Kick-off: AC servo motor for feed axes

Machine rebuilders need a brushless AC servo motor with a resolver and a timing pulley. They buy it through our dealers, who repair motors with hand tools. A dealer must be able to change the resolver or a cable connector without cutting or soldering a motor lead. Plan for 1,200 a year.

Ratings: 35 N m at stall, 64 N m peak, 7.5 kW at 3,000 rpm, on a 230 V drive. The winding must stay under 155 °C at stall in still air at 40 °C, bolted to a steel plate of 450 x 370 x 30 mm. Rotor inertia with pulley: at most 0.03 kg m².

Machine interfaces:
- Flange FF215, 194 mm frame: 180 mm pilot, four 14.5 mm holes on a 215 mm circle.
- Half-inch (H) timing belt, 76.2 mm wide, on 16 teeth, centred 79 mm ahead of the mounting face. It pulls 2,000 N on the shaft, pretension included. Bearings must last 15,000 h at that pull and full speed.
- Two cables from above, with plugs for receptacles 24-11 (46 A lasting, 73 A peak) and 18-1.
- The drive reads a single-speed resolver and needs a contact that opens when the winding overheats.

Room: 510 mm behind the mounting face, 140 mm ahead of it, and 130 mm above the shaft axis without plugs. Two people must lift it: 70 kg at most. Coolant splashes it, so IP65 with the plugs on.

We wind motors and machine their parts. We have no machine that fills large moulds under pressure, and only four winders, so coils placed by hand would hold up the line.

---

**1. What the ratings ask**

- Full speed is 314 rad/s, so 7.5 kW needs 24 N m there. Stall, at 35 N m, sets the heat. The 64 N m peak sets current and strength.
- The pulley's pitch radius is 16 x 12.7 / 2π = 32.3 mm. Belt pull is 1,080 N at stall torque and 1,980 N at peak.
- The connector allows 46 A lasting and 73 A peak, which fixes the least torque per ampere.

**2. Magnets on the rotor, heat in the stator**

An induction motor would also make heat in its rotor, where a sealed, fanless body can't shed it. With permanent magnets nearly all the loss arises in the stator, next to the shell. Rare-earth magnets would shorten the motor, but the room allows a long one, so I use ferrite: four poles, four rows of 57 mm, 12 mm thick at the middle. Each row is turned 2.5° from the last. Four rows thus span one 10° slot pitch and cancel the main cogging.

The magnets are glued to steel core rings. Epoxy fills the spaces and three layers of glass tape hold them. At 3,000 rpm a 245 g magnet pulls 0.245 x 314² x 0.051 = 1.2 kN. The band carries 4 x 1.2 kN / 2π = 0.8 kN over 57 x 0.24 mm, or 57 MPa; cured glass tape breaks at well over 500 MPa. The running gap is (116 - 114.68) / 2 = 0.66 mm.

**3. Turns between the connector and the drive**

The 36 slots hold six groups of three concentric coils. Each phase has two groups of 8 + 7 + 8 turns, 46 in all.

- Voltage: 4.44 x 100 Hz x 46 x 5.0 mWb x 0.96 = 98 V a phase, 170 V between lines.
- Torque: 3 x 98 / 314 = 0.94 N m/A, so 37 A rms at stall and 68 A rms at peak.
- With 36 turns, stall would take 48 A, too much for the pins. With 52, the estimated 220 V for full power when cold would become 249 V, too much for the drive.

Seven 1.25 mm wires in hand give 8.6 mm², so 4.3 A/mm² at stall. Coils in two tiers can be drawn in by machine, one tier at a time. A lap winding would interlock its coils and need the winders' hands.

**4. A tube clamped between two castings**

A full-length cast body would need draft along its bore, then deep machining to seat the stator. I use a steel tube, 188 mm outside and 5 mm thick round the stack, shrunk over the finished stator. That wall is too thin for end screws. Four M8 tie rods run outside it instead, at ±52 and ±87 mm, in the corners of the 194 mm square.

At 14 N m each rod pulls about 14 / (0.2 x 0.008) = 8.75 kN. Together they hold 35 kN x 0.15 x 0.091 m = 480 N m by friction at each seam, against 64 N m. The dowels only set the angle.

Bracket, rear housing and cover are A356, gravity die cast, since we can't fill moulds under pressure. Draft is 1° to 2°, with 1.5 mm of stock on machined faces.

**5. Belt pull on the bearings and shaft**

The bearing centres are 363 mm apart, and the belt pulls 101.5 mm ahead of the front one. The front bearing takes 2,000 x 464.5 / 363 = 2,560 N, plus about 100 N of rotor weight. The rear takes 560 N plus weight.

- A 6308 (C about 42 kN) lasts (42 / 2.66)³ million turns, or about 22,000 h. A 6307 (C about 35 kN) would last about 13,000 h and fail the target.
- The front bearing is locked on both rings. The rear 6306 slides against a wave spring: a rotor 50 K hotter than the frame grows about 0.2 mm over the span.
- At the 32 mm shoulder the shaft bends with 2,000 x 67 mm = 134 N m, or 42 MPa. The snap ring's groove sees 180 N m, or 35 MPa. Tripled for their sharp corners, these make 126 and 105 MPa, against about 200 MPa that C45 stands in reversed bending.

**6. A pulley meant to reverse without play**

A key with a set screw would let the pulley rock at each reversal. The key carries the torque: 64 / 0.016 = 4 kN on about 40 x 3 mm, or 33 MPa. Three jaws on the pulley's hub, closed by a nut with a 3° cone, are there to take out the play. For that their grip must exceed 64 N m. With equal friction on cone and shaft, the nut's present 60 N m of tightening gives at most 60 x 16 / 20 = 48 N m. The nut must therefore be tightened to more than 80 N m, and the grip tested before release. The teeth run 86 mm between two flanges for the 76.2 mm belt.

**7. Connectors a dealer can change**

Leads soldered straight from winding to receptacle would have to be cut at every repair. Phases, resolver and thermal switches therefore each have a latching plug and socket on the housing's rear web, behind the cover. Each receptacle is wired on the bench.

The phase leads (AWG 8) pass a lined window in the web. Earth has its own M5 screw. One 155 °C switch on each phase, all in series, opens the drive's enable circuit. The resolver's stator turns under three clamps, so it can be set to the magnets' zero. No lead crosses to the rotor.

**8. Keeping coolant out**

Greased O-rings seal both shell registers and the cover, and gaskets seal the receptacles. The shaft seal's sprung lip faces outward, on a hardened track. The rods lie outside the sealed space, and the keeper's screws end in blind holes.

**How the pieces are made**

- Laminations: progressive die, 377 a motor. At 450,000 a year they justify the tool. The stack is welded along its notches and ground outside.
- Shell: turned from tube. Stator seat and both registers are ground in one holding.
- Castings: each end's register and bearing bore are turned in one chucking, so they share an axis.
- Shaft: C45, turned, keyways milled, seal track hardened, fits ground between centres.
- Core rings, keeper, pulley and clamp nut: turned. The pulley's grooves are milled.
- Tie rods: bar, cut and threaded.
- Rating plate: aluminium sheet, cut and rolled.
- Bought: bearings, seals, magnets, resolver, receptacles, wire connectors, switches, fasteners.

**Order of assembly**

1. Line the slots. Draw in and tape the outer coils, then the inner. Connect, lace on the switches, test and varnish.
2. Heat the shell to 150 °C and drop it over the stator.
3. Shrink the core rings on the shaft. Glue, fill and band the magnets, balance, magnetise, and press on the rear bearing.
4. Put the front bearing in the bracket and screw on its keeper from inside. Press the bracket on the shaft, then fit snap ring and seal.
5. Feed the rotor in on a guide. Add the rear housing, then tighten the tie rods crosswise.
6. Fit resolver, receptacles and wire connectors. Set the resolver's zero.
7. Fit cover, plate, key and pulley.

**Check against the brief**

- 35 N m stall, 64 N m peak: while the shaft turns, stall is met by calculation, at 37 A rms against the pins' 46 A. Peak isn't shown yet: 68 A against 73 A leaves 7%, on an estimated flux. Torque per ampere must be measured; below 0.88 N m/A the motor needs a longer stack and rotor. Both are missed when the shaft is held still at the worst angle: one phase then carries 1.41 times as much, 52 A and 96 A, so the pins allow about 30 N m lasting and 48 N m peak. The manual therefore tells rebuilders to set the drive so that it holds every phase at standstill to 46 A lasting and 73 A peak. Please tell me before release whether their axes need full torque there, which would take a larger power receptacle than 24-11, with its plug, a larger phase connector inside, and a winding that stays under 155 °C at that angle.
- 7.5 kW at 3,000 rpm on 230 V: to be tested. The estimate is 185 V warm and 220 V cold, so the cold margin is thin.
- Winding under 155 °C: to be tested. I estimate 430 W of loss and a 95 K rise on the stated plate, so 135 °C. A smaller plate lowers the stall rating, and so does holding still at the worst angle, where one phase takes two thirds of the loss. The test must include that angle, and may lower the drive's standstill limit further.
- Inertia: met, about 0.024 kg m² against 0.03 (core rings 0.010, magnets 0.010, shaft 0.002, the rest 0.002).
- Flange, belt line and plugs: met as drawn, with a 180 mm pilot, four 14.5 mm holes on 215 mm, the belt's centre at 79 mm, and receptacles 24-11 and 18-1 on top.
- Drive signals: met, with a single-speed resolver and normally closed thermal switches.
- Bearing life: met, about 22,000 h by load against 15,000 h. Grease life is to be tested.
- Belt at peak: 2,000 N in total leaves the slack side about 10 N at 64 N m, too little to keep the belt in mesh, so this is open. Rebuilders must say whether they can tension it harder or need less peak torque; the front bearing lasts 15,000 h at up to about 2,280 N. Tooth jump is to be tested at the pull they choose.
- Room: met, with 460 mm of 510 behind the face, 124 mm of 140 ahead and 118 mm of 130 above the axis.
- Mass: 62 kg estimated against 70. To be weighed.
- IP65: to be tested.
- Dealer repair: met for resolver and receptacles. Both are sold as spares ready wired: the resolver with its plug, and the receptacles because their pins are soldered. Missed so far for the front bearing: its keeper sits inside, so changing that bearing means drawing the rotor out against its magnets. They can snap it against the stator and crush fingers, so a guide that keeps the shaft centred, and stops it from being pulled back in, until the magnets are clear must be designed, priced and ready for dealers before release. The model doesn't have this guide yet, and it still has the 24-11 power receptacle with the present phase connector and winding.
- Winders' time: coils go in by machine, but 12 coil ends are still taped by hand. To be timed.

design.py (build123d, millimetres) builds the pieces and their assembly, and ends with product, the parts list, where each made piece names the folder of its shop programs. Its other words: bodies: what moves as one, the first standing still; joins: how the copies of a body hold; joints: a tree, each at 0 in the pose drawn; cables: drawn only; order: each copy with the way it comes from, and how far; show: about six seconds of the product at work; stands: false if it is held, hung or bolted down; mounted: what a wall, door or bench holds; in_place: wound, tied or threaded where it sits; yearly: how many are made in a year; spec: the ratings, loads, sizes and flows of such a product; drives: what moves each axis; tolerances: datums, sizes and fits that matter, by piece. Part 1 of 2:

FILE: design.py
"""Brushless AC servo motor: 194 mm frame, 35 N m, 3000 rpm, with resolver and timing pulley.

Pieces are drawn with Z along the shaft, toward the pulley, and Y up. Stations (_Z) count from the mounting face.
"""
import math

from build123d import *


# Castings
DRAFT, POCKET_DRAFT = 1, 2
STOCK = 1.5  # on machined faces
CAST_FILLET, ROOT_FILLET = 4, 2
LEAD_IN = 0.5

# Mounting face: IEC 60072 flange FF215
FLANGE, FLANGE_T, FLANGE_CORNER, FLANGE_CHAMFER = 194, 22.5, 6, 0.8
AXIS_HEIGHT = FLANGE / 2
PILOT_D, PILOT_H = 180, 4
MOUNT_CIRCLE, MOUNT_HOLE = 215, 14.5
BOSS_D, BOSS_H = 112, 7

# Front bracket
BRACKET_L = 50
BLOCK_W, BLOCK_L = 120, 42
FLARE_D = 208
RELIEF_FLOOR, RELIEF_R, RELIEF_FILLET = 57, 16, 3
NUT_POCKET_W, NUT_POCKET_DEPTH = 21, 12.5
BRACKET_FLOOR_Z, BRACKET_HUB_D = -9, 116
RIBS, RIB_T, RIB_H = 4, 8, 20
SEAL_ROOM, SEAL_SHOULDER_D = 7.5, 55
GREASE_ROOM_D, GREASE_ROOM_Z = 80, -4

# Shell and its registers
BODY_D, SHELL_L = 188, 320
FRONT_REGISTER_D, STATOR_D = 176, 178  # the step between them stops the stack
SPIGOT_L, SPIGOT_WALL, SPIGOT_PLAY = 9, 5, 0.1
CORD, GROOVE_W, GROOVE_DEPTH, GROOVE_AT = 2, 2.65, 1.5, 4.5  # O-ring glands
RAMP_L, RAMP_H = 1.5, 0.6  # lead-in for an O-ring
DOWEL_D, DOWEL_L, DOWEL_R, DOWEL_HOLE = 2, 8, 91.5, 2.2

# Tie rods
TIE_X, TIE_Y, TIE_D, TIE_PITCH = 52, 87, 8, 1.25
TIE_L, TIE_END_Z, TIE_THREAD_L, TIE_HOLE = 384, -2, 22, 9
TIE_TAP_DEPTH, TIE_DRILL_DEPTH = 19, 23

# Rear housing, from its joint face
HOUSING_Z, HOUSING_L = -BRACKET_L - SHELL_L, 81
PAD_Y, PAD_W, PAD_L, PAD_SLOPE, PAD_ROOT_Y, PAD_ROUND, PAD_BLEND = 95, 122, 76, 8, 55, 7, 5
FOOT_W, FOOT_L = 120, 28
WEB_FRONT, WEB_BACK = -22, -30
HUB_FRONT, HUB_BACK, HUB_FRONT_D, HUB_BACK_D = -4, -50, 88, 79
WINDOW_R, WINDOW_W, WINDOW_FROM, WINDOW_ARC = 61, 20, 255, 50  # lead passage
GROMMET_T, GROMMET_LIP = 1.2, 1.5

# Rear cover
COVER_Z, COVER_D, COVER_T, COVER_ROUND = HOUSING_Z - HOUSING_L, 185, 9, 4
COVER_REGISTER_D, COVER_SPIGOT_L, COVER_GROOVE_AT, COVER_FLOOR = 160, 6.5, 3, 8
COVER_CIRCLE, COVER_HOLE, COVER_BORE, COVER_BORE_DEPTH = 171, 4.5, 8, 4.2
COVER_SCREW, COVER_SCREW_L, COVER_TAP_DEPTH, COVER_DRILL_DEPTH = 4, 12, 10, 13
PRY_D, PRY_DEPTH, PRY_GAP, PRY_FROM = 25, 5, 1.6, 60  # two notches for a screwdriver to lever the cover off its O-ring

# Rating plate
PLATE_W, PLATE_ARC, PLATE_T, PLATE_Z = 61, 62, 0.46, -412

# Stator: 36 slots, 4 poles
SHEET_T, SHEETS, STACK_FRONT_Z = 0.61, 377, -95
STACK_L = SHEET_T * SHEETS
STACK_Z = STACK_FRONT_Z - STACK_L / 2
STATOR_BORE, STATOR_SHRINK = 116, 0.08
SLOTS, SLOT_MOUTH, SLOT_TOP_R, SLOT_END_R, SLOT_RADIUS = 36, 2.8, 59.5, 74.5, 4.8  # 56 wires fill a little over half a slot
SLOT_PITCH = 360 / SLOTS
NOTCHES, NOTCH_D = 4, 4  # line the stack up
LINER_T, LINER_CUFF, WEDGE_T, WEDGE_LAP = 0.25, 3, 0.38, 3.5  # the wedge's legs lap the liner
SLOT_PLAY = 0.05  # lets the liners slide in; the varnish fills it
COIL_SIDES, COIL_ARC = (35, 45, 55), 118  # three concentric coils in a group
# End turns: radii, then reach past the stack. The 161 wires of a bundle fill 59% of its section
INNER_TIER, OUTER_TIER, TIER_ROUND = (59.6, 71.4, 14, 48), (72, 85, 5.5, 40.5), 3
TIER_SLOPE_FROM, TIER_SLOPE_R = 27, 76.5  # the outer tier is pressed to a cone that clears the registers by 3
NECK_FROM, NECK_ARC = 3.5, 28
TAPE_T, TAPE_FROM = 0.25, 1
SWITCH = (8, 18, 5)

# Rotor
POLES, ROWS, ROW_L = 4, 4, 57
STAGGER = SLOT_PITCH / ROWS
CORE_D, CORE_BORE, CORE_SHRINK, CORE_FRONT_Z = 90, 50, 0.06, -96
MAGNET_T, MAGNET_EDGE, MAGNET_ARC = 12, 11, 86
FILLER_D, BAND_T = 114.2, 0.24
PUTTY_D, PUTTY_T, PUTTY_R = 12, 3, 37

# Bearings (bore, outside, width) and what holds them
FRONT_BEARING, FRONT_BEARING_Z = (40, 90, 23), -34  # 6308
REAR_BEARING, REAR_BEARING_Z = (30, 72, 19), -395  # 6306
K6, SLIDE = 0.012, 0.02  # journal oversize; play of the floating ring
SNAP_GROOVE_D, SNAP_GROOVE_W, SNAP_T, SNAP_D = 37.5, 1.85, 1.75, 47  # DIN 471
KEEPER_D, KEEPER_BORE, KEEPER_T, KEEPER_NIP = 114, 80, 5.2, 0.3
KEEPER_PILOT_D, KEEPER_PILOT_L = 89.9, 2.3  # enters the bracket's bore and bears on the outer ring
KEEPER_CIRCLE, KEEPER_HOLE, KEEPER_SCREW, KEEPER_SCREW_L = 103, 5.5, 5, 16
KEEPER_TAP_DEPTH, KEEPER_DRILL_DEPTH = 12, 15
WAVE_D, WAVE_BORE, WAVE_H, WAVE_T, WAVES = 71, 62, 3, 0.6, 4
SEAL, SEAL_TRACK = (38, 62, 7), (-2, 9)  # DIN 3760; the shaft is hardened between these stations

# Shaft; its end is IEC 60072 32 k6 x 80 with a DIN 6885 key
SHOULDER_Z, END_D, END_L = 12, 32, 80  # the end's sizes
END_Z = SHOULDER_Z + END_L
END_TAP, END_TAP_DEPTH, END_DRILL_DEPTH, END_CENTRE_D = 12, 26, 32, 15  # DIN 332 centre hole
KEY_W, KEY_H, KEY_L, KEY_Z, KEYWAY_DEPTH, HUB_KEYWAY_DEPTH = 10, 8, 50, 62, 5, 3.3
JOURNAL_FRONT_Z, FRONT_NECK_D, COLLAR_D, COLLAR_L = -5, 49, 56, 10
REAR_NECK_D, REAR_NECK_Z, REAR_SHOULDER_D, TAIL_D = 48, -345, 38, 24
TAIL_END_Z, TAIL_PITCH, TAIL_CENTRE_D = -441, 1, 6
TAB_SLOT_W, TAB_SLOT_DEPTH, TAB_SLOT_L = 4, 1.5, 13

# Resolver, size 21
RESOLVER_D, RESOLVER_L, RESOLVER_Z, RESOLVER_BORE = 52, 26, -431, 17
RESOLVER_ROTOR_D, RESOLVER_GAP, RESOLVER_RIM_D, RESOLVER_RIM_T = 33, 0.3, 56, 2.5
CLAMP_R, CLAMP_D, CLAMP_H, CLAMP_FROM, CLAMP_SCREW, CLAMP_SCREW_L = 31.5, 10, 4, 30, 3, 10
CLAMP_NIP = 0.2  # a clamp stands this far off the hub, so it bears on the resolver's rim
LOCK_NUT_D, LOCK_NUT_T, TAB_WASHER_T = 28, 5, 1  # KM3 and MB3
EARTH_R, EARTH_ANGLE, EARTH_SCREW, EARTH_SCREW_L = 34, 75, 5, 10
LUG_T, LUG_L, LUG_ANGLE = 1, 19, 120
TOOTH_WASHER = (5.3, 10, 0.6)  # DIN 6798 A
SMALL_TAP_DEPTH, SMALL_DRILL_DEPTH, EARTH_TAP_DEPTH, EARTH_DRILL_DEPTH = 8, 10.5, 11, 14

# Receptacles: MS3102 with inserts 24-11 and 18-1 of MIL-STD-1651, whose barrels take the plugs' 1 1/2-18 and 1 1/8-18 UNEF coupling nuts
# (place across the pad, barrel, base, screw spacing, hole in the pad)
SOCKET_Z, SOCKET_H, SOCKET_BASE_T, SOCKET_WALL, SOCKET_LEAD = -422, 22, 3, 2.4, 1.1
POWER = (-21.5, 38.1, 44.5, 34.93, 35.7)
FEEDBACK = (24.5, 28.6, 34.9, 26.97, 26.2)
SOCKET_TAIL, INSERT_TOP, PIN_TOP, PIN_TAIL = 9, 6, 19, 16
GASKET_T, GASKET_SET, SOCKET_SCREW, SOCKET_SCREW_L = 1, 0.8, 3, 10
POWER_PIN_D, AUXILIARY_PIN_D, SIGNAL_PIN_D = 3.6, 2.4, 1.6  # contact sizes 8, 12 and 16
POWER_PITCH, AUXILIARY_PITCH, AUXILIARY_ROW, FEEDBACK_CIRCLE, FEEDBACK_PITCH = 9, 6.5, 8, 14, 5
POWER_PINS = [(k * POWER_PITCH, 0) for k in (-1, 0, 1)]  # V, W, U: across, along
AUXILIARY_PINS = [(k * AUXILIARY_PITCH, way * AUXILIARY_ROW) for way in (-1, 1) for k in (-1, 0, 1)]  # three for earth; three spare
INSERT_RIB, PIN_RIB = 0.6, 0.3  # hold an insert in its shell and a pin in its insert
SLEEVE_T, SLEEVE_L = 0.5, 10

LEAD_D, TAIL_WIRE_D, EARTH_D, SIGNAL_D = 5.2, 4.4, 3.2, 1.4  # AWG 8; the coils' own wires in glass sleeve; AWG 12; AWG 22

# Keyed, latching connectors on the web, behind the cover: (poles, pitch, thickness, length of each half, place round the axis)
PHASE_LINK, RESOLVER_LINK, SWITCH_LINK = (3, 10, 11, 26, 210), (3, 3, 8, 15, 35), (2, 3, 6, 15, 345)
LINK_R, LINK_WALL, LINK_PLAY, LINK_DEPTH, EAR_W, EAR_T, EAR_PITCH = 53, 1, 0.1, 8, 6.5, 3, 7
LATCH_T, LATCH_W, LATCH_CATCH = 0.8, 3, 0.6

# Pulley: ISO 5294 16 H 300 with straight-sided grooves, and a collet hub; from the shaft's shoulder
TEETH, PULLEY_D, GROOVE_W_ROOT, GROOVE_H, FLANK, ROOT_ROUND, TIP_ROUND = 16, 63.3, 4.19, 3.05, 20, 1.6, 1.6
TEETH_FROM, TEETH_L, ROTOR_ANGLE = 24, 86, 20
RIM_D, RIM_T, RIM_SEAT_D, RIM_PLAY = 69, 1.52, 48, 0.2
BEAD_D, BEAD_H = 50, 0.8  # rolled over each flange
COLLET_THREAD, COLLET_PITCH, NOSE_D, NOSE_L, NOSE_TAPER = 42, 1.5, 39.6, 6.5, 3  # the nut's cone passes over the key
COLLET_L, NECK_D, SLIT_W, SLIT_L = 18.5, 39.6, 4.8, 21
NUT_FROM, NUT_L, NUT_AF, NUT_HEX_L, NUT_CORNER_D, NUT_COLLAR_D = 1, 19, 46, 12, 52, 51
NUT_ANGLE = 35

TAP_DRILL = {3: 2.5, 4: 3.3, 5: 4.2, 8: 6.8, 12: 10.2}
PITCH = {3: 0.5, 4: 0.7, 5: 0.8, 8: 1.25, 12: 1.75}
ON_FACE = (Align.CENTER, Align.CENTER, Align.MIN)


def tan(degrees):
    return math.tan(math.radians(degrees))


def polar(r, degrees):
    return r * math.cos(math.radians(degrees)), r * math.sin(math.radians(degrees))


def circle_of(d, count=4, start=45):
    return [polar(d / 2, start + 360 * k / count) for k in range(count)]


def corners(x, y):
    return [(x, y), (-x, y), (-x, -y), (x, -y)]


def half_section(points):
    """A section to revolve about Z, from (r, z) corners; a third number rounds that corner."""
    with BuildSketch(Plane.XZ) as section:
        Polygon(*[p[:2] for p in points], align=None)
        for r, z, radius in [p for p in points if len(p) == 3]:
            fillet(section.vertices().sort_by_distance((r, z, 0))[0], radius)
    return section.sketch


def ring_section(bore, outside, z0, z1, edge=0):
    with BuildSketch(Plane.XZ) as section:
        with Locations(((bore + outside) / 4, (z0 + z1) / 2)):
            Rectangle((outside - bore) / 2, abs(z1 - z0))
        if edge:
            chamfer(section.vertices(), edge)
    return section.sketch


def blind_hole(d, depth, drill=None, drill_depth=None):
    """The room of a hole that goes down from z = 0 and ends in a drill's point; a thread is at its major diameter."""
    drill, drill_depth = drill or d, drill_depth or depth
    steps = [(d / 2, -depth), (drill / 2, -depth)] if drill < d else []
    with BuildPart() as hole:
        revolve(half_section([(0, 0), (d / 2, 0), *steps, (drill / 2, -drill_depth), (0, -drill_depth - drill / 2 / tan(59))]), Axis.Z)
    return hole.part


def tapped_hole(d, depth, drill_depth):
    return blind_hole(d, depth, TAP_DRILL[d], drill_depth)


def spigot_outline(d, length, way):
    """A register from its tip to its shoulder at z = 0."""
    r = (d - SPIGOT_PLAY) / 2
    return [(r - LEAD_IN, way * length), (r, way * (length - LEAD_IN)), (r, 0)]


def gland(d, z):
    return ring_section(d - 2 * GROOVE_DEPTH, d + 1, z - GROOVE_W / 2, z + GROOVE_W / 2)


TIE_SPOTS = corners(TIE_X, TIE_Y)
MOUNT_SPOTS, KEEPER_SPOTS, COVER_SPOTS = circle_of(MOUNT_CIRCLE), circle_of(KEEPER_CIRCLE), circle_of(COVER_CIRCLE)
CLAMP_SPOTS = circle_of(2 * CLAMP_R, 3, CLAMP_FROM)
EARTH_SPOT = polar(EARTH_R, EARTH_ANGLE)
DOWEL_SPOT = (0, -DOWEL_R)
PRY_SPOTS = circle_of(COVER_D + PRY_D - 2 * PRY_DEPTH, 2, PRY_FROM)
SOCKET_SCREW_SPOTS = [(x + dx, SOCKET_Z + dz) for x, _, _, spacing, _ in (POWER, FEEDBACK) for dx, dz in corners(spacing / 2, spacing / 2)]


def beside(link, out, along):
    """A place on the web, from a connector's inner side and from the face where its halves meet."""
    (x, y), (dx, dy) = polar(LINK_R + out, link[4]), polar(along, link[4] + 90)
    return x + dx, y + dy


def ear_stations(link):
    return [link[3] / 2 + way * EAR_PITCH / 2 for way in (-1, 1)]


LINKS = (PHASE_LINK, RESOLVER_LINK, SWITCH_LINK)
LINK_SCREW_SPOTS = [beside(link, -EAR_W / 2, along) for link in LINKS for along in ear_stations(link)]


# ---------------------------------------------------------------- front bracket

BRACKET_HUB_Z = FRONT_BEARING_Z - KEEPER_PILOT_L + KEEPER_NIP
BEARING_SEAT_Z = FRONT_BEARING_Z + FRONT_BEARING[2]
CORNER_R = FLANGE * math.sqrt(0.5)
BRACKET_FACE = [(BOSS_D / 2 - LEAD_IN, BOSS_H), (BOSS_D / 2, BOSS_H - LEAD_IN), (BOSS_D / 2, PILOT_H), (PILOT_D / 2 - LEAD_IN, PILOT_H),
                (PILOT_D / 2, PILOT_H - LEAD_IN), (PILOT_D / 2, 0), (CORNER_R, 0)]
BRACKET_SEAL_SEAT = [(SEAL[1] / 2 + RAMP_H, BOSS_H), (SEAL[1] / 2, BOSS_H - RAMP_L), (SEAL[1] / 2, BOSS_H - SEAL_ROOM), (SEAL_SHOULDER_D / 2, BOSS_H - SEAL_ROOM)]
BRACKET_BORE = [(FRONT_BEARING[1] / 2 + LEAD_IN, BRACKET_HUB_Z), (FRONT_BEARING[1] / 2, BRACKET_HUB_Z + LEAD_IN), (FRONT_BEARING[1] / 2, BEARING_SEAT_Z),
                (GREASE_ROOM_D / 2, BEARING_SEAT_Z), (GREASE_ROOM_D / 2, GREASE_ROOM_Z), (SEAL_SHOULDER_D / 2, GREASE_ROOM_Z)]
BRACKET_SPIGOT = [(r, z - BRACKET_L) for r, z in spigot_outline(FRONT_REGISTER_D, SPIGOT_L, -1)]


def bracket_casting():
    top, seam, tip, hub = BOSS_H + STOCK, -BRACKET_L - STOCK, -BRACKET_L - SPIGOT_L - STOCK, BRACKET_HUB_Z - STOCK
    lean, spigot, room = tan(POCKET_DRAFT), FRONT_REGISTER_D / 2 + STOCK, FRONT_REGISTER_D / 2 - SPIGOT_WALL
    seat, grease, eye = FRONT_BEARING[1] / 2 - STOCK, GREASE_ROOM_D / 2 - STOCK, SEAL_SHOULDER_D / 2 - STOCK
    with BuildPart() as relief:  # room for a mounting screw's head behind each corner
        with BuildSketch(Plane.XY.offset(-FLANGE_T)):
            with Locations((BLOCK_W / 2, RELIEF_FLOOR)):
                RectangleRounded(FLANGE / 2, FLANGE / 2, RELIEF_R, align=Align.MIN)
        extrude(amount=-BRACKET_L, taper=-DRAFT)
        fillet(relief.edges().group_by(Axis.Z)[-1], RELIEF_FILLET)
    with BuildPart() as casting:
        # plate, tie rod blocks and flared ring, trimmed to the drafted square
        with Locations((0, 0, -FLANGE_T)):
            Box(FLARE_D, FLARE_D, FLANGE_T + STOCK, align=ON_FACE)
        with Locations((0, 0, -BLOCK_L)):
            Box(BLOCK_W + 3 * RELIEF_FILLET, FLARE_D, BLOCK_L, align=ON_FACE)
        revolve(half_section([(0, -FLANGE_T), (FLARE_D / 2, -FLANGE_T), (BODY_D / 2 + 0.2, -BLOCK_L - 1), (BODY_D / 2, seam),
                              (spigot + 0.3, seam, ROOT_FILLET), (spigot, tip), (0, tip)]), Axis.Z)
        with BuildSketch(Plane.XY.offset(STOCK)):
            RectangleRounded(FLANGE, FLANGE, FLANGE_CORNER)
        extrude(amount=tip - STOCK - 1, taper=DRAFT, mode=Mode.INTERSECT)
        upper = [relief.part, relief.part.mirror(Plane.YZ)]
        add(upper + [r.mirror(Plane.XZ) for r in upper], mode=Mode.SUBTRACT)
        # pilot and seal boss
        revolve(half_section([(0, 0), (PILOT_D / 2 + 3 * STOCK, 0), (PILOT_D / 2 + 3 * STOCK, STOCK), (PILOT_D / 2 + STOCK + 0.3, STOCK, ROOT_FILLET),
                              (PILOT_D / 2 + STOCK, PILOT_H + STOCK), (BOSS_D / 2 + STOCK + 0.2, PILOT_H + STOCK, ROOT_FILLET), (BOSS_D / 2 + STOCK, top), (0, top)]), Axis.Z)
        # room for the end turns, round the cored hub
        revolve(half_section([(0, tip), (room, tip), (room - lean * (BRACKET_FLOOR_Z - tip), BRACKET_FLOOR_Z, CAST_FILLET),
                              (BRACKET_HUB_D / 2 + lean * (BRACKET_FLOOR_Z - hub), BRACKET_FLOOR_Z, CAST_FILLET), (BRACKET_HUB_D / 2, hub), (seat, hub),
                              (seat - 0.8, BEARING_SEAT_Z - STOCK, 2), (grease, BEARING_SEAT_Z - STOCK), (grease - 0.3, GREASE_ROOM_Z - STOCK, 3),
                              (eye, GREASE_ROOM_Z - STOCK), (eye - 0.5, top), (0, top)]), Axis.Z, mode=Mode.SUBTRACT)
        with BuildSketch(Plane.XY.offset(BRACKET_FLOOR_Z)):  # ribs
            with PolarLocations((BRACKET_HUB_D / 2 + room) / 2, RIBS):
                Rectangle(room - BRACKET_HUB_D / 2 + 6, RIB_T)
        extrude(amount=-RIB_H, taper=POCKET_DRAFT)
        fillet(casting.edges(Select.NEW), ROOT_FILLET)
    return casting.part


def make_front_bracket():
    far, tip = CORNER_R + 1, BRACKET_SPIGOT[0]
    with BuildPart() as edge:  # what the chamfer round the face leaves
        with BuildSketch(Plane.XY.offset(STOCK)):
            RectangleRounded(FLANGE - 2 * (FLANGE_CHAMFER + STOCK), FLANGE - 2 * (FLANGE_CHAMFER + STOCK), FLANGE_CORNER - FLANGE_CHAMFER - STOCK)
        extrude(amount=-3 * STOCK, taper=-45)
        with Locations((0, 0, -2 * STOCK)):
            Box(2 * FLANGE, 2 * FLANGE, 2 * BRACKET_L, align=(Align.CENTER, Align.CENTER, Align.MAX))
        Cylinder(PILOT_D / 2 + 1, 2 * BOSS_H, align=ON_FACE)
    with BuildPart() as bracket:
        add(bracket_casting())
        # turned: face, pilot, seal seat, bearing bore, hub and register
        revolve(half_section([*BRACKET_FACE, (far, 2 * BOSS_H), (0, 2 * BOSS_H), (0, tip[1] - 5), (BODY_D / 2 + 2, tip[1] - 5), (BODY_D / 2 + 2, -BRACKET_L),
                              *BRACKET_SPIGOT[::-1], (BRACKET_HUB_D / 2 + 2, tip[1]), (BRACKET_HUB_D / 2 + 2, BRACKET_HUB_Z), *BRACKET_BORE,
                              *BRACKET_SEAL_SEAT[::-1]]), Axis.Z, mode=Mode.SUBTRACT)
        revolve(gland(FRONT_REGISTER_D, -BRACKET_L - GROOVE_AT), Axis.Z, mode=Mode.SUBTRACT)
        add(edge.part, mode=Mode.INTERSECT)
        with BuildSketch():  # nut pockets
            with Locations(*[(x, y + math.copysign(NUT_POCKET_W / 2, y)) for x, y in TIE_SPOTS]):
                SlotCenterToCenter(NUT_POCKET_W, NUT_POCKET_W, rotation=90)
        extrude(amount=-NUT_POCKET_DEPTH, mode=Mode.SUBTRACT)
        with Locations(*TIE_SPOTS):
            Cylinder(TIE_HOLE / 2, 2 * BRACKET_L, mode=Mode.SUBTRACT)
        with Locations(*MOUNT_SPOTS):
            Cylinder(MOUNT_HOLE / 2, 2 * BRACKET_L, mode=Mode.SUBTRACT)
        with Locations(*[Pos(x, y, BRACKET_HUB_Z) * Rot(180, 0, 0) for x, y in KEEPER_SPOTS]):
            add(tapped_hole(KEEPER_SCREW, KEEPER_TAP_DEPTH, KEEPER_DRILL_DEPTH), mode=Mode.SUBTRACT)
        with Locations(Pos(*DOWEL_SPOT, -BRACKET_L) * Rot(180, 0, 0)):
            add(blind_hole(DOWEL_D, DOWEL_L / 2 + 1.5), mode=Mode.SUBTRACT)
    return bracket.part


# ---------------------------------------------------------------- shell, tie rods, rating plate

STACK_STOP = STACK_FRONT_Z + BRACKET_L


def make_shell():
    front, rear, outside = FRONT_REGISTER_D / 2, STATOR_D / 2, BODY_D / 2
    with BuildPart() as shell:
        revolve(half_section([(front + RAMP_H, 0), (front, -RAMP_L), (front, STACK_STOP), (rear, STACK_STOP), (rear, RAMP_L - SHELL_L), (rear + RAMP_H, -SHELL_L),
                              (outside - 0.3, -SHELL_L), (outside, 0.3 - SHELL_L), (outside, -0.3), (outside - 0.3, 0)]), Axis.Z)
        with Locations(Pos(*DOWEL_SPOT, 0), Pos(*DOWEL_SPOT, -SHELL_L) * Rot(180, 0, 0)):
            add(blind_hole(DOWEL_HOLE, DOWEL_L / 2 + 1), mode=Mode.SUBTRACT)
    return shell.part


def make_tie_rod():
    with BuildPart() as rod:
        Cylinder(TIE_D / 2, TIE_L, align=(Align.CENTER, Align.CENTER, Align.MAX))
        chamfer(rod.edges().filter_by(GeomType.CIRCLE), 0.8)
    return rod.part


PLATE_R = BODY_D / 2 + (PLATE_Z - HOUSING_Z) * tan(DRAFT) + 0.05


def make_rating_plate():
    with BuildPart() as plate:
        revolve(ring_section(2 * PLATE_R, 2 * (PLATE_R + PLATE_T), -PLATE_W / 2, PLATE_W / 2), Axis.Z, PLATE_ARC)
    return plate.part


# ---------------------------------------------------------------- rear housing and cover

SPRING_SEAT = REAR_BEARING_Z - WAVE_H - HOUSING_Z
HOUSING_SPIGOT = spigot_outline(STATOR_D, SPIGOT_L, 1)
REAR_BORE_R, RESOLVER_SEAT_R = (REAR_BEARING[1] + SLIDE) / 2, (RESOLVER_D + SLIDE) / 2
HOUSING_BORE = [(REAR_BORE_R + LEAD_IN, HUB_FRONT), (REAR_BORE_R, HUB_FRONT - LEAD_IN), (REAR_BORE_R, SPRING_SEAT), (RESOLVER_SEAT_R, SPRING_SEAT),
                (RESOLVER_SEAT_R, HUB_BACK + LEAD_IN), (RESOLVER_SEAT_R + LEAD_IN, HUB_BACK)]
HOUSING_MOUTH = [(COVER_REGISTER_D / 2 + RAMP_H, -HOUSING_L), (COVER_REGISTER_D / 2, RAMP_L - HOUSING_L), (COVER_REGISTER_D / 2, COVER_SPIGOT_L + 1 - HOUSING_L),
                 (COVER_REGISTER_D / 2 - 2 * STOCK, COVER_SPIGOT_L + 1 - HOUSING_L)]


def block_sketch(width, top, corner):
    """The outline of the connector pad (top > 0) or of the foot."""
    root = math.copysign(PAD_ROOT_Y, top)
    spread = width / 2 + abs(top - root) * tan(PAD_SLOPE)
    with BuildSketch(Plane.XY.offset(STOCK)) as block:
        Polygon(*[(spread, root), (width / 2, top), (-width / 2, top), (-spread, root)][::1 if top > 0 else -1], align=None)
        fillet(block.vertices().group_by(Axis.Y)[-1 if top > 0 else 0], corner)
    return block.sketch


def window_sketch(width, z):
    with BuildSketch(Plane.XY.offset(z)) as window:
        SlotArc(CenterArc((0, 0), WINDOW_R, WINDOW_FROM, WINDOW_ARC, mode=Mode.PRIVATE), width)
    return window.sketch


def housing_casting():
    back, tip, hub_front, hub_back = -HOUSING_L - STOCK, SPIGOT_L + STOCK, HUB_FRONT + STOCK, HUB_BACK - STOCK
    lean, spigot, room, mouth = tan(POCKET_DRAFT), STATOR_D / 2 + STOCK, STATOR_D / 2 - SPIGOT_WALL, COVER_REGISTER_D / 2 - STOCK
    seat = REAR_BEARING[1] / 2 - STOCK
    with BuildPart() as casting:
        revolve(half_section([(0, tip), (spigot, tip), (spigot + 0.3, STOCK, ROOT_FILLET), (BODY_D / 2, STOCK), (BODY_D / 2 + (back - STOCK) * tan(DRAFT), back), (0, back)]), Axis.Z)
        extrude(block_sketch(PAD_W, PAD_Y + 2 * STOCK, PAD_ROUND), amount=STOCK + PAD_L, dir=(0, 0, -1), taper=DRAFT)
        extrude(block_sketch(FOOT_W, -AXIS_HEIGHT, CAST_FILLET), amount=STOCK + FOOT_L, dir=(0, 0, -1), taper=DRAFT)
        # blend both into the body, along their sides and their rear ends
        sides = [e for e in casting.edges() if e.length > FOOT_L and e.center().Z < -SPIGOT_L and PAD_ROOT_Y < abs(e.center().Y) < TIE_Y]
        ends = [casting.edges().filter_by(GeomType.CIRCLE).filter_by_position(Axis.Z, z, z).sort_by(Edge.length)[-1] for z in (-PAD_L, -FOOT_L)]
        fillet(sides + ends, PAD_BLEND)
        # winding room with the bearing hub, and resolver room
        revolve(half_section([(0, tip), (room, tip), (room - lean * (tip - WEB_FRONT), WEB_FRONT, CAST_FILLET),
                              (HUB_FRONT_D / 2 + lean * (hub_front - WEB_FRONT), WEB_FRONT, CAST_FILLET), (HUB_FRONT_D / 2, hub_front), (seat, hub_front),
                              (seat - 0.8, SPRING_SEAT + STOCK, 3), (0, SPRING_SEAT + STOCK)]), Axis.Z, mode=Mode.SUBTRACT)
        revolve(half_section([(0, back), (mouth, back), (mouth - lean * (WEB_BACK - back), WEB_BACK, CAST_FILLET),
                              (HUB_BACK_D / 2 + lean * (WEB_BACK - hub_back), WEB_BACK, CAST_FILLET), (HUB_BACK_D / 2, hub_back),
                              (RESOLVER_D / 2 - STOCK, hub_back), (RESOLVER_D / 2 - STOCK - 0.6, WEB_BACK - 6, 3), (0, WEB_BACK - 6)]), Axis.Z, mode=Mode.SUBTRACT)
        extrude(window_sketch(WINDOW_W, WEB_BACK), amount=WEB_FRONT - WEB_BACK + 1, taper=POCKET_DRAFT, mode=Mode.SUBTRACT)
    return casting.part


def make_rear_housing():
    far, pad = CORNER_R, Plane((0, PAD_Y, -HOUSING_Z), x_dir=(1, 0, 0), z_dir=(0, 1, 0))
    with BuildPart() as housing:
        add(housing_casting())
        # turned: register, joint face, both bores, hub faces and the cover's seat
        revolve(half_section([*HOUSING_SPIGOT, (far, 0), (far, 2 * SPIGOT_L), (0, 2 * SPIGOT_L), (0, -HOUSING_L - 5), (far, -HOUSING_L - 5), (far, -HOUSING_L),
                              *HOUSING_MOUTH, (HUB_BACK_D / 2 + 2, HUB_BACK), *HOUSING_BORE[::-1], (HUB_FRONT_D / 2 + 2, HUB_FRONT),
                              (HUB_FRONT_D / 2 + 2, SPIGOT_L)]), Axis.Z, mode=Mode.SUBTRACT)
        revolve(gland(STATOR_D, GROOVE_AT), Axis.Z, mode=Mode.SUBTRACT)
        split(bisect_by=pad, keep=Keep.BOTTOM)
        for x, _, _, _, hole in (POWER, FEEDBACK):
            with Locations(pad * Pos(x, -SOCKET_Z)):
                Hole(hole / 2, PAD_Y - WINDOW_R)
        with Locations(*[pad * Pos(x, -z) for x, z in SOCKET_SCREW_SPOTS]):
            add(tapped_hole(SOCKET_SCREW, SMALL_TAP_DEPTH, SMALL_DRILL_DEPTH), mode=Mode.SUBTRACT)
        with Locations(*TIE_SPOTS):
            add(tapped_hole(TIE_D, TIE_TAP_DEPTH, TIE_DRILL_DEPTH), mode=Mode.SUBTRACT)
        with Locations(DOWEL_SPOT):
            add(blind_hole(DOWEL_D, DOWEL_L / 2 + 1.5), mode=Mode.SUBTRACT)
        with Locations(*[Pos(x, y, -HOUSING_L) * Rot(180, 0, 0) for x, y in COVER_SPOTS]):
            add(tapped_hole(COVER_SCREW, COVER_TAP_DEPTH, COVER_DRILL_DEPTH), mode=Mode.SUBTRACT)
        with Locations(*[Pos(x, y, HUB_BACK) * Rot(180, 0, 0) for x, y in CLAMP_SPOTS]):
            add(tapped_hole(CLAMP_SCREW, SMALL_TAP_DEPTH, SMALL_DRILL_DEPTH), mode=Mode.SUBTRACT)
        with Locations(Pos(*EARTH_SPOT, HUB_BACK) * Rot(180, 0, 0)):
            add(tapped_hole(EARTH_SCREW, EARTH_TAP_DEPTH, EARTH_DRILL_DEPTH), mode=Mode.SUBTRACT)
        with Locations(*[(x, y, WEB_FRONT) for x, y in LINK_SCREW_SPOTS]):
            Hole(SOCKET_SCREW / 2, WEB_FRONT - WEB_BACK)
    return housing.part


COVER_SPIGOT = spigot_outline(COVER_REGISTER_D, COVER_SPIGOT_L, 1)


def cover_casting():
    back, tip, spigot, room = -COVER_T - STOCK, COVER_SPIGOT_L + STOCK, COVER_REGISTER_D / 2 + STOCK, COVER_REGISTER_D / 2 - SPIGOT_WALL
    with BuildPart() as casting:
        revolve(half_section([(0, back), (COVER_D / 2 + back * tan(POCKET_DRAFT), back, COVER_ROUND), (COVER_D / 2 + STOCK * tan(POCKET_DRAFT), STOCK),
                              (spigot + 0.3, STOCK, ROOT_FILLET), (spigot, tip), (room, tip), (room - 0.5, COVER_FLOOR - COVER_T, CAST_FILLET), (0, COVER_FLOOR - COVER_T)]), Axis.Z)
    return casting.part


def make_rear_cover():
    with BuildPart() as cover:
        add(cover_casting())
        revolve(half_section([(0, COVER_SPIGOT_L), *COVER_SPIGOT, (COVER_D, 0), (COVER_D, 2 * COVER_SPIGOT_L), (0, 2 * COVER_SPIGOT_L)]), Axis.Z, mode=Mode.SUBTRACT)
        split(bisect_by=Plane.XY.offset(-COVER_T))
        revolve(gland(COVER_REGISTER_D, COVER_GROOVE_AT), Axis.Z, mode=Mode.SUBTRACT)
        with Locations(*[Pos(x, y, -COVER_T) * Rot(180, 0, 0) for x, y in COVER_SPOTS]):
            CounterBoreHole(COVER_HOLE / 2, COVER_BORE / 2, COVER_BORE_DEPTH, COVER_T)
        with BuildSketch():
            with Locations(*PRY_SPOTS):
                Circle(PRY_D / 2)
        extrude(amount=-PRY_GAP, mode=Mode.SUBTRACT)
    return cover.part


# ---------------------------------------------------------------- stator

SLOT_LEAN = SLOT_PITCH / 2  # the teeth have parallel sides
SLOT_ANGLES = [SLOT_LEAN + k * SLOT_PITCH for k in range(SLOTS)]
LINER_R, WEDGE_R = SLOT_RADIUS - SLOT_PLAY, SLOT_TOP_R + SLOT_PLAY
COIL_R, COIL_ANGLES = LINER_R - LINER_T, [way * a for a in COIL_SIDES for way in (1, -1)]


def slot_side(radius, top):
    """Where a slot's side leaves its round bottom, and where it ends at the top."""
    dx, y = polar(radius, 90 + SLOT_LEAN)
    return (SLOT_END_R + dx, y), (top, y - (SLOT_END_R + dx - top) * tan(SLOT_LEAN))


def slot_sketch(radius, top):
    (x0, y0), (x1, y1) = slot_side(radius, top)
    with BuildSketch() as slot:
        with BuildLine():
            Polyline((x0, y0), (x1, y1), (x1, -y1), (x0, -y0))
            ThreePointArc((x0, -y0), (SLOT_END_R + radius, 0), (x0, y0))
        make_face()
    return slot.sketch


def make_stator_lamination():
    slot = slot_sketch(SLOT_RADIUS, SLOT_TOP_R)
    with BuildPart() as lamination:
        with BuildSketch():
            Circle((STATOR_D + STATOR_SHRINK) / 2)
            Circle(STATOR_BORE / 2, mode=Mode.SUBTRACT)
            with PolarLocations(0, SLOTS, SLOT_LEAN):
                add(slot, mode=Mode.SUBTRACT)
            with PolarLocations(SLOT_TOP_R, SLOTS, SLOT_LEAN):
                Rectangle(SLOT_RADIUS, SLOT_MOUTH, mode=Mode.SUBTRACT)
            with PolarLocations(STATOR_D / 2, NOTCHES):
                Circle(NOTCH_D / 2, mode=Mode.SUBTRACT)
        extrude(amount=SHEET_T)
    return lamination.part


def make_slot_liner():
    """A U that runs up under the tooth tips."""
    with BuildPart() as liner:
        extrude(slot_sketch(LINER_R, WEDGE_R), amount=STACK_L / 2 + LINER_CUFF, both=True)
        extrude(slot_sketch(COIL_R, SLOT_TOP_R), amount=STACK_L, both=True, mode=Mode.SUBTRACT)
    return liner.part


def wedge_sketch():
    """A cap that closes the liner from inside."""
    room, wires = slot_sketch(COIL_R, WEDGE_R), slot_sketch(COIL_R - WEDGE_T, WEDGE_R + WEDGE_T)
    with BuildSketch() as cap:
        add(room)
        add(wires, mode=Mode.SUBTRACT)
        split(bisect_by=Plane.YZ.offset(WEDGE_R + WEDGE_LAP), keep=Keep.BOTTOM)
    return cap.sketch


def make_slot_wedge():
    with BuildPart() as wedge:
        extrude(wedge_sketch(), amount=STACK_L / 2 + LINER_CUFF, both=True)
    return wedge.part


def coil_sides(side, z):
    with BuildSketch(Plane.XY.offset(z)) as sides:
        with Locations(*[Rot(0, 0, a) for a in COIL_ANGLES]):
            add(side)
    return sides.sketch


def end_turns(tier, taped=False):
    """One end of a group, from the stack's face: its six sides, and the laced bundle that joins them."""
    r0, r1, near, far = tier
    grow, inner = TAPE_T * taped, tier == INNER_TIER
    lap = math.degrees(grow / r0)
    reach = OUTER_TIER[2] - 1 if inner else INNER_TIER[2] - 1
    tip = [(r1, far)] if inner else [(r1, TIER_SLOPE_FROM), (TIER_SLOPE_R, far)]
    bundle = half_section([(r, z, TIER_ROUND if inner or z < far else TIER_ROUND / 2) for r, z in [(r0, near), (r1, near), *tip, (r0, far)]])
    side, start = (slot_sketch(LINER_R + TAPE_T, WEDGE_R - TAPE_T), TAPE_FROM) if taped else (slot_sketch(COIL_R, WEDGE_R) - wedge_sketch(), 0)
    if taped:
        bundle = offset(bundle, grow)
    with BuildPart() as end:
        revolve(bundle.rotate(Axis.Z, -COIL_ARC / 2 - lap), Axis.Z, COIL_ARC + 2 * lap)
        extrude(coil_sides(side, start), amount=reach + grow - start, dir=(0, 0, 1))
        if inner:  # the sides spread out flat to pass under the other tier
            neck = ring_section(2 * (r0 - grow), 2 * (r1 + grow), NECK_FROM - grow, near + TIER_ROUND)
            for first in (-COIL_ARC / 2, COIL_ARC / 2 - NECK_ARC):
                revolve(neck.rotate(Axis.Z, first - lap), Axis.Z, NECK_ARC + 2 * lap)
    return end.part


def coil_group(tier):
    """Three concentric coils."""
    end, side = end_turns(tier), slot_sketch(COIL_R, WEDGE_R) - wedge_sketch()
    with BuildPart() as group:
        extrude(coil_sides(side, -STACK_L / 2), amount=STACK_L, dir=(0, 0, 1))
        with Locations(Pos(0, 0, STACK_L / 2), Rot(180, 0, 0) * Pos(0, 0, STACK_L / 2)):
            add(end)
    return group.part


def phase_tape(tier):
    """Encloses one end of a group, from the liners' cuffs round the whole bundle."""
    outside, copper, cuff = end_turns(tier, taped=True), end_turns(tier), slot_sketch(LINER_R, WEDGE_R)
    with BuildPart() as tape:
        add(outside)
        extrude(coil_sides(cuff, 0), amount=LINER_CUFF, dir=(0, 0, 1), mode=Mode.SUBTRACT)
        add(copper, mode=Mode.SUBTRACT)
    return tape.part


def make_inner_coil_group():
    return coil_group(INNER_TIER)


def make_outer_coil_group():
    return coil_group(OUTER_TIER)


def make_inner_phase_tape():
    return phase_tape(INNER_TIER)


def make_outer_phase_tape():
    return phase_tape(OUTER_TIER)


def make_thermal_switch():
    with BuildPart() as switch:
        Box(*SWITCH)
        fillet(switch.edges().filter_by(Axis.Y), 1.5)
    return switch.part


# ---------------------------------------------------------------- rotor

CORE_BACK_Z = CORE_FRONT_Z - ROWS * ROW_L
RESOLVER_SHOULDER_Z = RESOLVER_Z + RESOLVER_L
# Each step of the shaft: diameter, and the station where it ends; from the pulley's end and from the resolver's
FRONT_STEPS = [(END_D + K6, SHOULDER_Z), (SEAL[0], JOURNAL_FRONT_Z), (FRONT_BEARING[0] + K6, FRONT_BEARING_Z), (FRONT_NECK_D, CORE_FRONT_Z + COLLAR_L), (COLLAR_D, CORE_FRONT_Z)]
REAR_STEPS = [(RESOLVER_BORE, RESOLVER_SHOULDER_Z), (TAIL_D, REAR_BEARING_Z - 2), (REAR_BEARING[0] + K6, REAR_BEARING_Z + REAR_BEARING[2]), (REAR_SHOULDER_D, REAR_NECK_Z),
              (REAR_NECK_D, CORE_BACK_Z - 1), (CORE_BORE + CORE_SHRINK, CORE_FRONT_Z)]


def stepped(z, steps):
    """The outline of rising steps from an end at z, each with its lead-in; a low step is all lead-in."""
    points = []
    for d, end in steps:
        low = points and d / 2 - points[-1][0] < 3 * LEAD_IN
        points += [] if low else [(d / 2 - LEAD_IN, z)]
        points += [(d / 2, z + math.copysign(2 * LEAD_IN if low else LEAD_IN, end - z)), (d / 2, end)]
        z = end
    return points


def make_shaft():
    with BuildPart() as shaft:
        revolve(half_section([(0, END_Z), *stepped(END_Z, FRONT_STEPS), *stepped(TAIL_END_Z, REAR_STEPS)[::-1], (TAIL_CENTRE_D / 2, TAIL_END_Z),
                              (0, TAIL_END_Z + TAIL_CENTRE_D / 2 / tan(30))]), Axis.Z)
        revolve(ring_section(SNAP_GROOVE_D, COLLAR_D, BEARING_SEAT_Z, BEARING_SEAT_Z + SNAP_GROOVE_W), Axis.Z, mode=Mode.SUBTRACT)
        with Locations((0, 0, END_Z)):
            add(tapped_hole(END_TAP, END_TAP_DEPTH, END_DRILL_DEPTH), mode=Mode.SUBTRACT)
            Cone(0, END_CENTRE_D / 2, END_CENTRE_D / 2 / tan(30), align=(Align.CENTER, Align.CENTER, Align.MAX), mode=Mode.SUBTRACT)
        with BuildSketch(Plane.XZ.offset(KEYWAY_DEPTH - END_D / 2)):
            with Locations((0, KEY_Z)):
                SlotOverall(KEY_L, KEY_W, rotation=90)
        extrude(amount=-KEY_H, mode=Mode.SUBTRACT)
        with BuildSketch(Plane.XZ.offset(TAB_SLOT_DEPTH - RESOLVER_BORE / 2)):
            with Locations((0, TAIL_END_Z)):
                SlotOverall(2 * TAB_SLOT_L, TAB_SLOT_W, rotation=90)
        extrude(amount=-TAB_SLOT_W, mode=Mode.SUBTRACT)
    return shaft.part


def make_core_ring():
    with BuildPart() as core:
        revolve(ring_section(CORE_BORE, CORE_D, -ROW_L, 0, 2 * LEAD_IN), Axis.Z)
    return core.part


def magnet_sketch():
    inner, edge, half = CORE_D / 2, CORE_D / 2 + MAGNET_EDGE, MAGNET_ARC / 2
    with BuildSketch() as magnet:
        with BuildLine():
            ThreePointArc(polar(inner, -half), (inner, 0), polar(inner, half))
            Line(polar(inner, half), polar(edge, half))
            ThreePointArc(polar(edge, half), (inner + MAGNET_T, 0), polar(edge, -half))
            Line(polar(edge, -half), polar(inner, -half))
        make_face()
    return magnet.sketch


def make_magnet():
    with BuildPart() as magnet:
        extrude(magnet_sketch(), amount=ROW_L, dir=(0, 0, -1))
    return magnet.part


def make_rotor_filler():
    """Epoxy cast round the glued magnets, in a split sleeve with two end dams that gives it its round outside."""
    magnet = magnet_sketch()
    with BuildPart() as filler:
        for row in range(ROWS):
            with BuildSketch(Plane.XY.offset(-row * ROW_L)):
                Circle(FILLER_D / 2)
                Circle(CORE_D / 2, mode=Mode.SUBTRACT)
                with PolarLocations(0, POLES, row * STAGGER):
                    add(magnet, mode=Mode.SUBTRACT)
            extrude(amount=ROW_L, dir=(0, 0, -1))
    return filler.part


def make_rotor_band():
    """Three layers of glass tape."""
    with BuildPart() as band:
        revolve(ring_section(FILLER_D, FILLER_D + 2 * BAND_T, -ROWS * ROW_L, 0), Axis.Z)
    return band.part


def make_balance_putty():
    with BuildPart() as putty:
        Cylinder(PUTTY_D / 2, PUTTY_T, align=ON_FACE)
        fillet(putty.edges().group_by(Axis.Z)[-1], PUTTY_T - 0.5)
    return putty.part


KEEPER_H = KEEPER_T + KEEPER_PILOT_L
KEEPER_PILOT = [(KEEPER_PILOT_D / 2 - LEAD_IN, KEEPER_H), (KEEPER_PILOT_D / 2, KEEPER_H - LEAD_IN), (KEEPER_PILOT_D / 2, KEEPER_T), (KEEPER_D / 2, KEEPER_T)]


def make_bearing_keeper():
    with BuildPart() as keeper:
        revolve(half_section([(KEEPER_BORE / 2, 0), (KEEPER_BORE / 2, KEEPER_H), *KEEPER_PILOT, (KEEPER_D / 2, 0)]), Axis.Z)
        with Locations(*[(x, y, KEEPER_T) for x, y in KEEPER_SPOTS]):
            Hole(KEEPER_HOLE / 2, KEEPER_T)
    return keeper.part


# ---------------------------------------------------------------- pulley

TEETH_TO = TEETH_FROM + TEETH_L
NOSE_END_D = NOSE_D + 2 * NOSE_L * tan(NOSE_TAPER)
SLIT_ANGLES = (120, 240)


def lip_length(bore, staked):
    """How far a flange's seat stands past the flange."""
    return BEAD_H if staked else BEAD_H * (BEAD_D ** 2 - bore ** 2) / (RIM_SEAT_D ** 2 - bore ** 2)


def pulley_outlines(staked=True):
    """The outside from the collet's nose to the teeth, and from the outer end to the teeth."""
    seat, near, far = RIM_SEAT_D / 2, TEETH_FROM - RIM_T, TEETH_TO + RIM_T
    lips = near - lip_length(NECK_D, staked), far + lip_length(END_D, staked)
    beads = [[(BEAD_D / 2, lip), (BEAD_D / 2, z), (seat, z)] if staked else [(seat, lip)] for lip, z in zip(lips, (near, far))]
    rise = (COLLET_THREAD - NOSE_END_D) / 2
    return ([(NOSE_D / 2, 0), (NOSE_END_D / 2, NOSE_L), (COLLET_THREAD / 2, NOSE_L + rise), (COLLET_THREAD / 2, COLLET_L), (NECK_D / 2, COLLET_L), (NECK_D / 2, lips[0]),
             *beads[0], (seat, TEETH_FROM), (PULLEY_D / 2, TEETH_FROM)], [*beads[1], (seat, TEETH_TO), (PULLEY_D / 2, TEETH_TO)])


def tooth_sketch():
    """The toothed section: a groove lies on +X."""
    floor, top = PULLEY_D / 2 - GROOVE_H, PULLEY_D / 2 + 1
    mouth = GROOVE_W_ROOT / 2 + (top - floor) * tan(FLANK)
    with BuildSketch() as teeth:
        Circle(PULLEY_D / 2)
        with PolarLocations(0, TEETH):
            Polygon((floor, -GROOVE_W_ROOT / 2), (top, -mouth), (top, mouth), (floor, GROOVE_W_ROOT / 2), align=None, mode=Mode.SUBTRACT)
        fillet([v for v in teeth.vertices() if math.hypot(v.X, v.Y) > PULLEY_D / 2 - 0.1], TIP_ROUND)
        fillet([v for v in teeth.vertices() if math.hypot(v.X, v.Y) < floor + 0.1], ROOT_ROUND)
    return teeth.sketch


def make_pulley(staked=True):
    nose, end = pulley_outlines(staked)
    bore, length, teeth = END_D / 2, end[0][1], tooth_sketch()
    with BuildPart() as pulley:
        revolve(half_section([(bore, LEAD_IN), (bore + LEAD_IN, 0), *nose[:-1], *end[-2::-1], (bore + LEAD_IN, length), (bore, length - LEAD_IN)]), Axis.Z)
        with BuildSketch(Plane.XY.offset(TEETH_FROM)):
            add(teeth)
            Circle(RIM_SEAT_D / 2, mode=Mode.SUBTRACT)
        extrude(amount=TEETH_L)
        with BuildSketch():  # keyway
            Rectangle(bore + HUB_KEYWAY_DEPTH, KEY_W, align=(Align.MIN, Align.CENTER))
        extrude(amount=length, mode=Mode.SUBTRACT)
        with BuildSketch():  # the keyway opened and two slits make three jaws
            Rectangle(COLLET_THREAD, KEY_W, align=(Align.MIN, Align.CENTER))
            with Locations(*[Rot(0, 0, a) for a in SLIT_ANGLES]):
                Rectangle(COLLET_THREAD, SLIT_W, align=(Align.MIN, Align.CENTER))
        extrude(amount=SLIT_L, mode=Mode.SUBTRACT)
    return pulley.part


def make_pulley_flange():
    with BuildPart() as flange:
        revolve(ring_section(RIM_SEAT_D + RIM_PLAY, RIM_D, 0, RIM_T), Axis.Z)
    return flange.part


NUT_CONE_L = 4  # ends short of the collet's thread, so that the nut can draw up
NUT_MOUTH_R = NOSE_D / 2 + NUT_FROM * tan(NOSE_TAPER)
NUT_CHAMFER = (NUT_CORNER_D - NUT_AF) / 2 * tan(30)

NUT_BORE = [(COLLET_THREAD / 2, NUT_L), (COLLET_THREAD / 2, NUT_CONE_L), (NUT_MOUTH_R + NUT_CONE_L * tan(NOSE_TAPER), NUT_CONE_L), (NUT_MOUTH_R, 0)]
NUT_OUTSIDE = [(NUT_AF / 2 - 0.2, 0), (NUT_CORNER_D / 2, NUT_CHAMFER), (NUT_CORNER_D / 2, NUT_HEX_L - 1), (NUT_COLLAR_D / 2, NUT_HEX_L),
               (NUT_COLLAR_D / 2, NUT_L - LEAD_IN), (NUT_COLLAR_D / 2 - LEAD_IN, NUT_L)]


def make_clamp_nut():
    with BuildPart() as nut:
        revolve(half_section(NUT_OUTSIDE + NUT_BORE), Axis.Z)
        with BuildSketch():
            Circle(NUT_CORNER_D)
            RegularPolygon(NUT_AF / 2, 6, major_radius=False, mode=Mode.SUBTRACT)
        extrude(amount=NUT_HEX_L, mode=Mode.SUBTRACT)
    return nut.part


# ---------------------------------------------------------------- bought parts

def plain_ring(bore, outside, width, edge=0):
    with BuildPart() as ring:
        revolve(ring_section(bore, outside, 0, width, edge), Axis.Z)
    return ring.part


def land(bore, outside):
    return bore + 0.3 * (outside - bore)


def ball_track(bore, outside, width, play=0):
    with BuildSketch(Plane.XZ) as track:
        with Locations(((bore + outside) / 4, width / 2)):
            Circle(0.15 * (outside - bore) + play)
    return track.sketch


def bearing_inner(bore, outside, width):
    r, top = bore / 2, land(bore, outside) / 2
    with BuildPart() as ring:
        revolve(half_section([(r, 1), (r + 1, 0), (top, 0), (top, width), (r + 1, width), (r, width - 1)]), Axis.Z)
        revolve(ball_track(bore, outside, width, 0.02), Axis.Z, mode=Mode.SUBTRACT)
    return ring.part


def bearing_outer(bore, outside, width):
    """The outer ring, with the track of the balls and the shields that lie in it."""
    lip, rim, r = land(bore, outside) / 2 + 0.05, land(outside, bore) / 2 + 1, outside / 2
    with BuildPart() as ring:
        revolve(half_section([(lip, 1), (rim, 1), (rim, 0), (r - 1, 0), (r, 1), (r, width - 1), (r - 1, width), (rim, width), (rim, width - 1), (lip, width - 1)]), Axis.Z)
        revolve(ball_track(bore, outside, width), Axis.Z)
    return ring.part


def make_snap_ring():
    with BuildPart() as ring:
        with BuildSketch():
            with Locations((0, -1)):
                Circle(SNAP_D / 2 - 1.5)
            with Locations((0, SNAP_GROOVE_D / 2 + 2)):
                RectangleRounded(15, 7.5, 2.5)
            Circle(SNAP_GROOVE_D / 2, mode=Mode.SUBTRACT)
            Rectangle(3, SNAP_D, align=(Align.CENTER, Align.MIN), mode=Mode.SUBTRACT)
            with Locations((-4.5, SNAP_GROOVE_D / 2 + 2.5), (4.5, SNAP_GROOVE_D / 2 + 2.5)):
                Circle(1.25, mode=Mode.SUBTRACT)
        extrude(amount=SNAP_T)
    return ring.part


def make_wave_spring():
    span, crest = 0.6 * WAVE_BORE / 2, WAVE_H - WAVE_T
    with BuildPart() as wave:
        with BuildSketch(Plane.YZ):
            with BuildLine():
                for lift in (0, WAVE_T):
                    ThreePointArc((-span, lift), (0, crest + lift), (span, lift))
                for way in (1, -1):
                    Polyline((way * span, 0), (way * WAVE_D, 0), (way * WAVE_D, WAVE_T), (way * span, WAVE_T))
            make_face()
        extrude(amount=WAVE_D)
        revolve(ring_section(WAVE_BORE, WAVE_D, -1, WAVE_H + 1).rotate(Axis.Z, -180 / WAVES), Axis.Z, 360 / WAVES, mode=Mode.INTERSECT)
    with BuildPart() as spring:
        with PolarLocations(0, WAVES):
            add(wave.part)
    return spring.part


def make_shaft_seal():
    """Open side on z = 0, with the sprung lip; the dust lip is at the closed side, and grease lies between the two."""
    lip, case, width = SEAL[0] / 2, SEAL[1] / 2, SEAL[2]
    with BuildPart() as seal:
        revolve(half_section([(case - 0.7, width), (case, width - 0.7), (case, 0), (case - 2, 0), (case - 2, width - 2), (lip + 3.5, width - 2), (lip + 3.5, 1), (lip + 1, 1),
                              (lip, 2), (lip, 2.5), (lip + 1.5, width - 2), (lip, width - 0.5), (lip, width)]), Axis.Z)
    return seal.part


def o_ring(register):
    with BuildPart() as ring:
        Torus(register / 2 - GROOVE_DEPTH + CORD / 2, CORD / 2)
    return ring.part


def make_key():
    with BuildPart() as key:
        with BuildSketch(Plane.XZ):
            SlotOverall(KEY_L, KEY_W, rotation=90)
        extrude(amount=-KEY_H)
        chamfer(key.edges().group_by(Axis.Y)[0] + key.edges().group_by(Axis.Y)[-1], 0.4)
    return key.part


RESOLVER_RIM = HOUSING_Z + HUB_BACK - RESOLVER_Z


def make_resolver_stator():
    bore, r, rim = RESOLVER_ROTOR_D / 2 + RESOLVER_GAP, RESOLVER_D / 2, RESOLVER_RIM_D / 2
    with BuildPart() as stator:
        revolve(half_section([(bore, 0), (r - LEAD_IN, 0), (r, LEAD_IN), (r, RESOLVER_RIM - RESOLVER_RIM_T), (rim, RESOLVER_RIM - RESOLVER_RIM_T), (rim, RESOLVER_RIM),
                              (r, RESOLVER_RIM), (r, RESOLVER_L - LEAD_IN), (r - LEAD_IN, RESOLVER_L), (bore, RESOLVER_L)]), Axis.Z)
    return stator.part


def make_resolver_rotor():
    """The rotary transformer and the resolver's own stack lie side by side."""
    with BuildPart() as rotor:
        revolve(ring_section(RESOLVER_BORE + SLIDE, RESOLVER_ROTOR_D, 0, RESOLVER_L, LEAD_IN), Axis.Z)
        revolve(ring_section(TAIL_D, RESOLVER_D, 0.4 * RESOLVER_L, 0.55 * RESOLVER_L), Axis.Z, mode=Mode.SUBTRACT)
    return rotor.part


def make_resolver_clamp():
    with BuildPart() as clamp:
        revolve(ring_section(CLAMP_SCREW + 0.2, CLAMP_D, CLAMP_NIP, CLAMP_H), Axis.Z)
        with Locations((RESOLVER_RIM_D / 2 + 0.3 - CLAMP_R, 0, 0)):
            Box(CLAMP_D, CLAMP_D, RESOLVER_RIM_T, align=(Align.MAX, Align.CENTER, Align.MIN), mode=Mode.SUBTRACT)
    return clamp.part


def make_lock_nut():
    with BuildPart() as nut:
        revolve(ring_section(RESOLVER_BORE, LOCK_NUT_D, 0, LOCK_NUT_T, LEAD_IN), Axis.Z)
        with PolarLocations(LOCK_NUT_D / 2, 4):
            Box(4, 4, LOCK_NUT_T, align=ON_FACE, mode=Mode.SUBTRACT)
    return nut.part


def make_tab_washer():
    with BuildPart() as washer:
        with BuildSketch():
            Circle(TAIL_D / 2)
            with PolarLocations(TAIL_D / 2, 11, 90):
                Rectangle(7, 3.5)
            Circle(RESOLVER_BORE / 2 + 0.1, mode=Mode.SUBTRACT)
            with Locations((0, RESOLVER_BORE / 2)):
                Rectangle(TAB_SLOT_W - 0.2, 2 * TAB_SLOT_DEPTH - 0.2)
        extrude(amount=TAB_WASHER_T)
    return washer.part


def make_earth_washer():
    bore, outside, thickness = TOOTH_WASHER
    with BuildPart() as washer:
        with BuildSketch():
            Circle(outside / 2)
            Circle(bore / 2, mode=Mode.SUBTRACT)
            with PolarLocations(outside / 2, 11):
                Rectangle(2.4, 0.4, mode=Mode.SUBTRACT)
        extrude(amount=thickness)
    return washer.part


def make_earth_lug():
    with BuildPart() as lug:
        with BuildSketch():
            Circle(TOOTH_WASHER[1] / 2)
            Rectangle(LUG_L / 2 + 1, 6, align=(Align.MIN, Align.CENTER))
            Circle(EARTH_SCREW / 2 + 0.15, mode=Mode.SUBTRACT)
        extrude(amount=LUG_T)
        with BuildSketch(Plane.YZ.offset(LUG_L / 2)):
            with Locations((0, 3.5)):
                Circle(3.5)
        extrude(amount=LUG_L / 2)
    return lug.part


def make_lead_grommet():
    web = WEB_FRONT - WEB_BACK
    with BuildPart() as grommet:
        for z in (WEB_BACK - GROMMET_T, WEB_FRONT):
            extrude(window_sketch(WINDOW_W + 2 * GROMMET_LIP, z), amount=GROMMET_T)
        extrude(window_sketch(WINDOW_W, WEB_BACK), amount=web, taper=POCKET_DRAFT)
        extrude(window_sketch(WINDOW_W - 2 * GROMMET_T, WEB_BACK - GROMMET_T), amount=web + 2 * GROMMET_T, mode=Mode.SUBTRACT)
    return grommet.part


def base_sketch(base, spacing, bore):
    with BuildSketch() as plate:
        RectangleRounded(base, base, 3.5)
        Circle(bore / 2, mode=Mode.SUBTRACT)
        with GridLocations(spacing, spacing, 2, 2):
            Circle(SOCKET_SCREW / 2 + 0.15, mode=Mode.SUBTRACT)
    return plate.sketch


def insert_d(socket):
    return socket[4] - 4


def insert_rib(socket):
    return ring_section(insert_d(socket), insert_d(socket) + 2 * INSERT_RIB, 0, SOCKET_BASE_T)
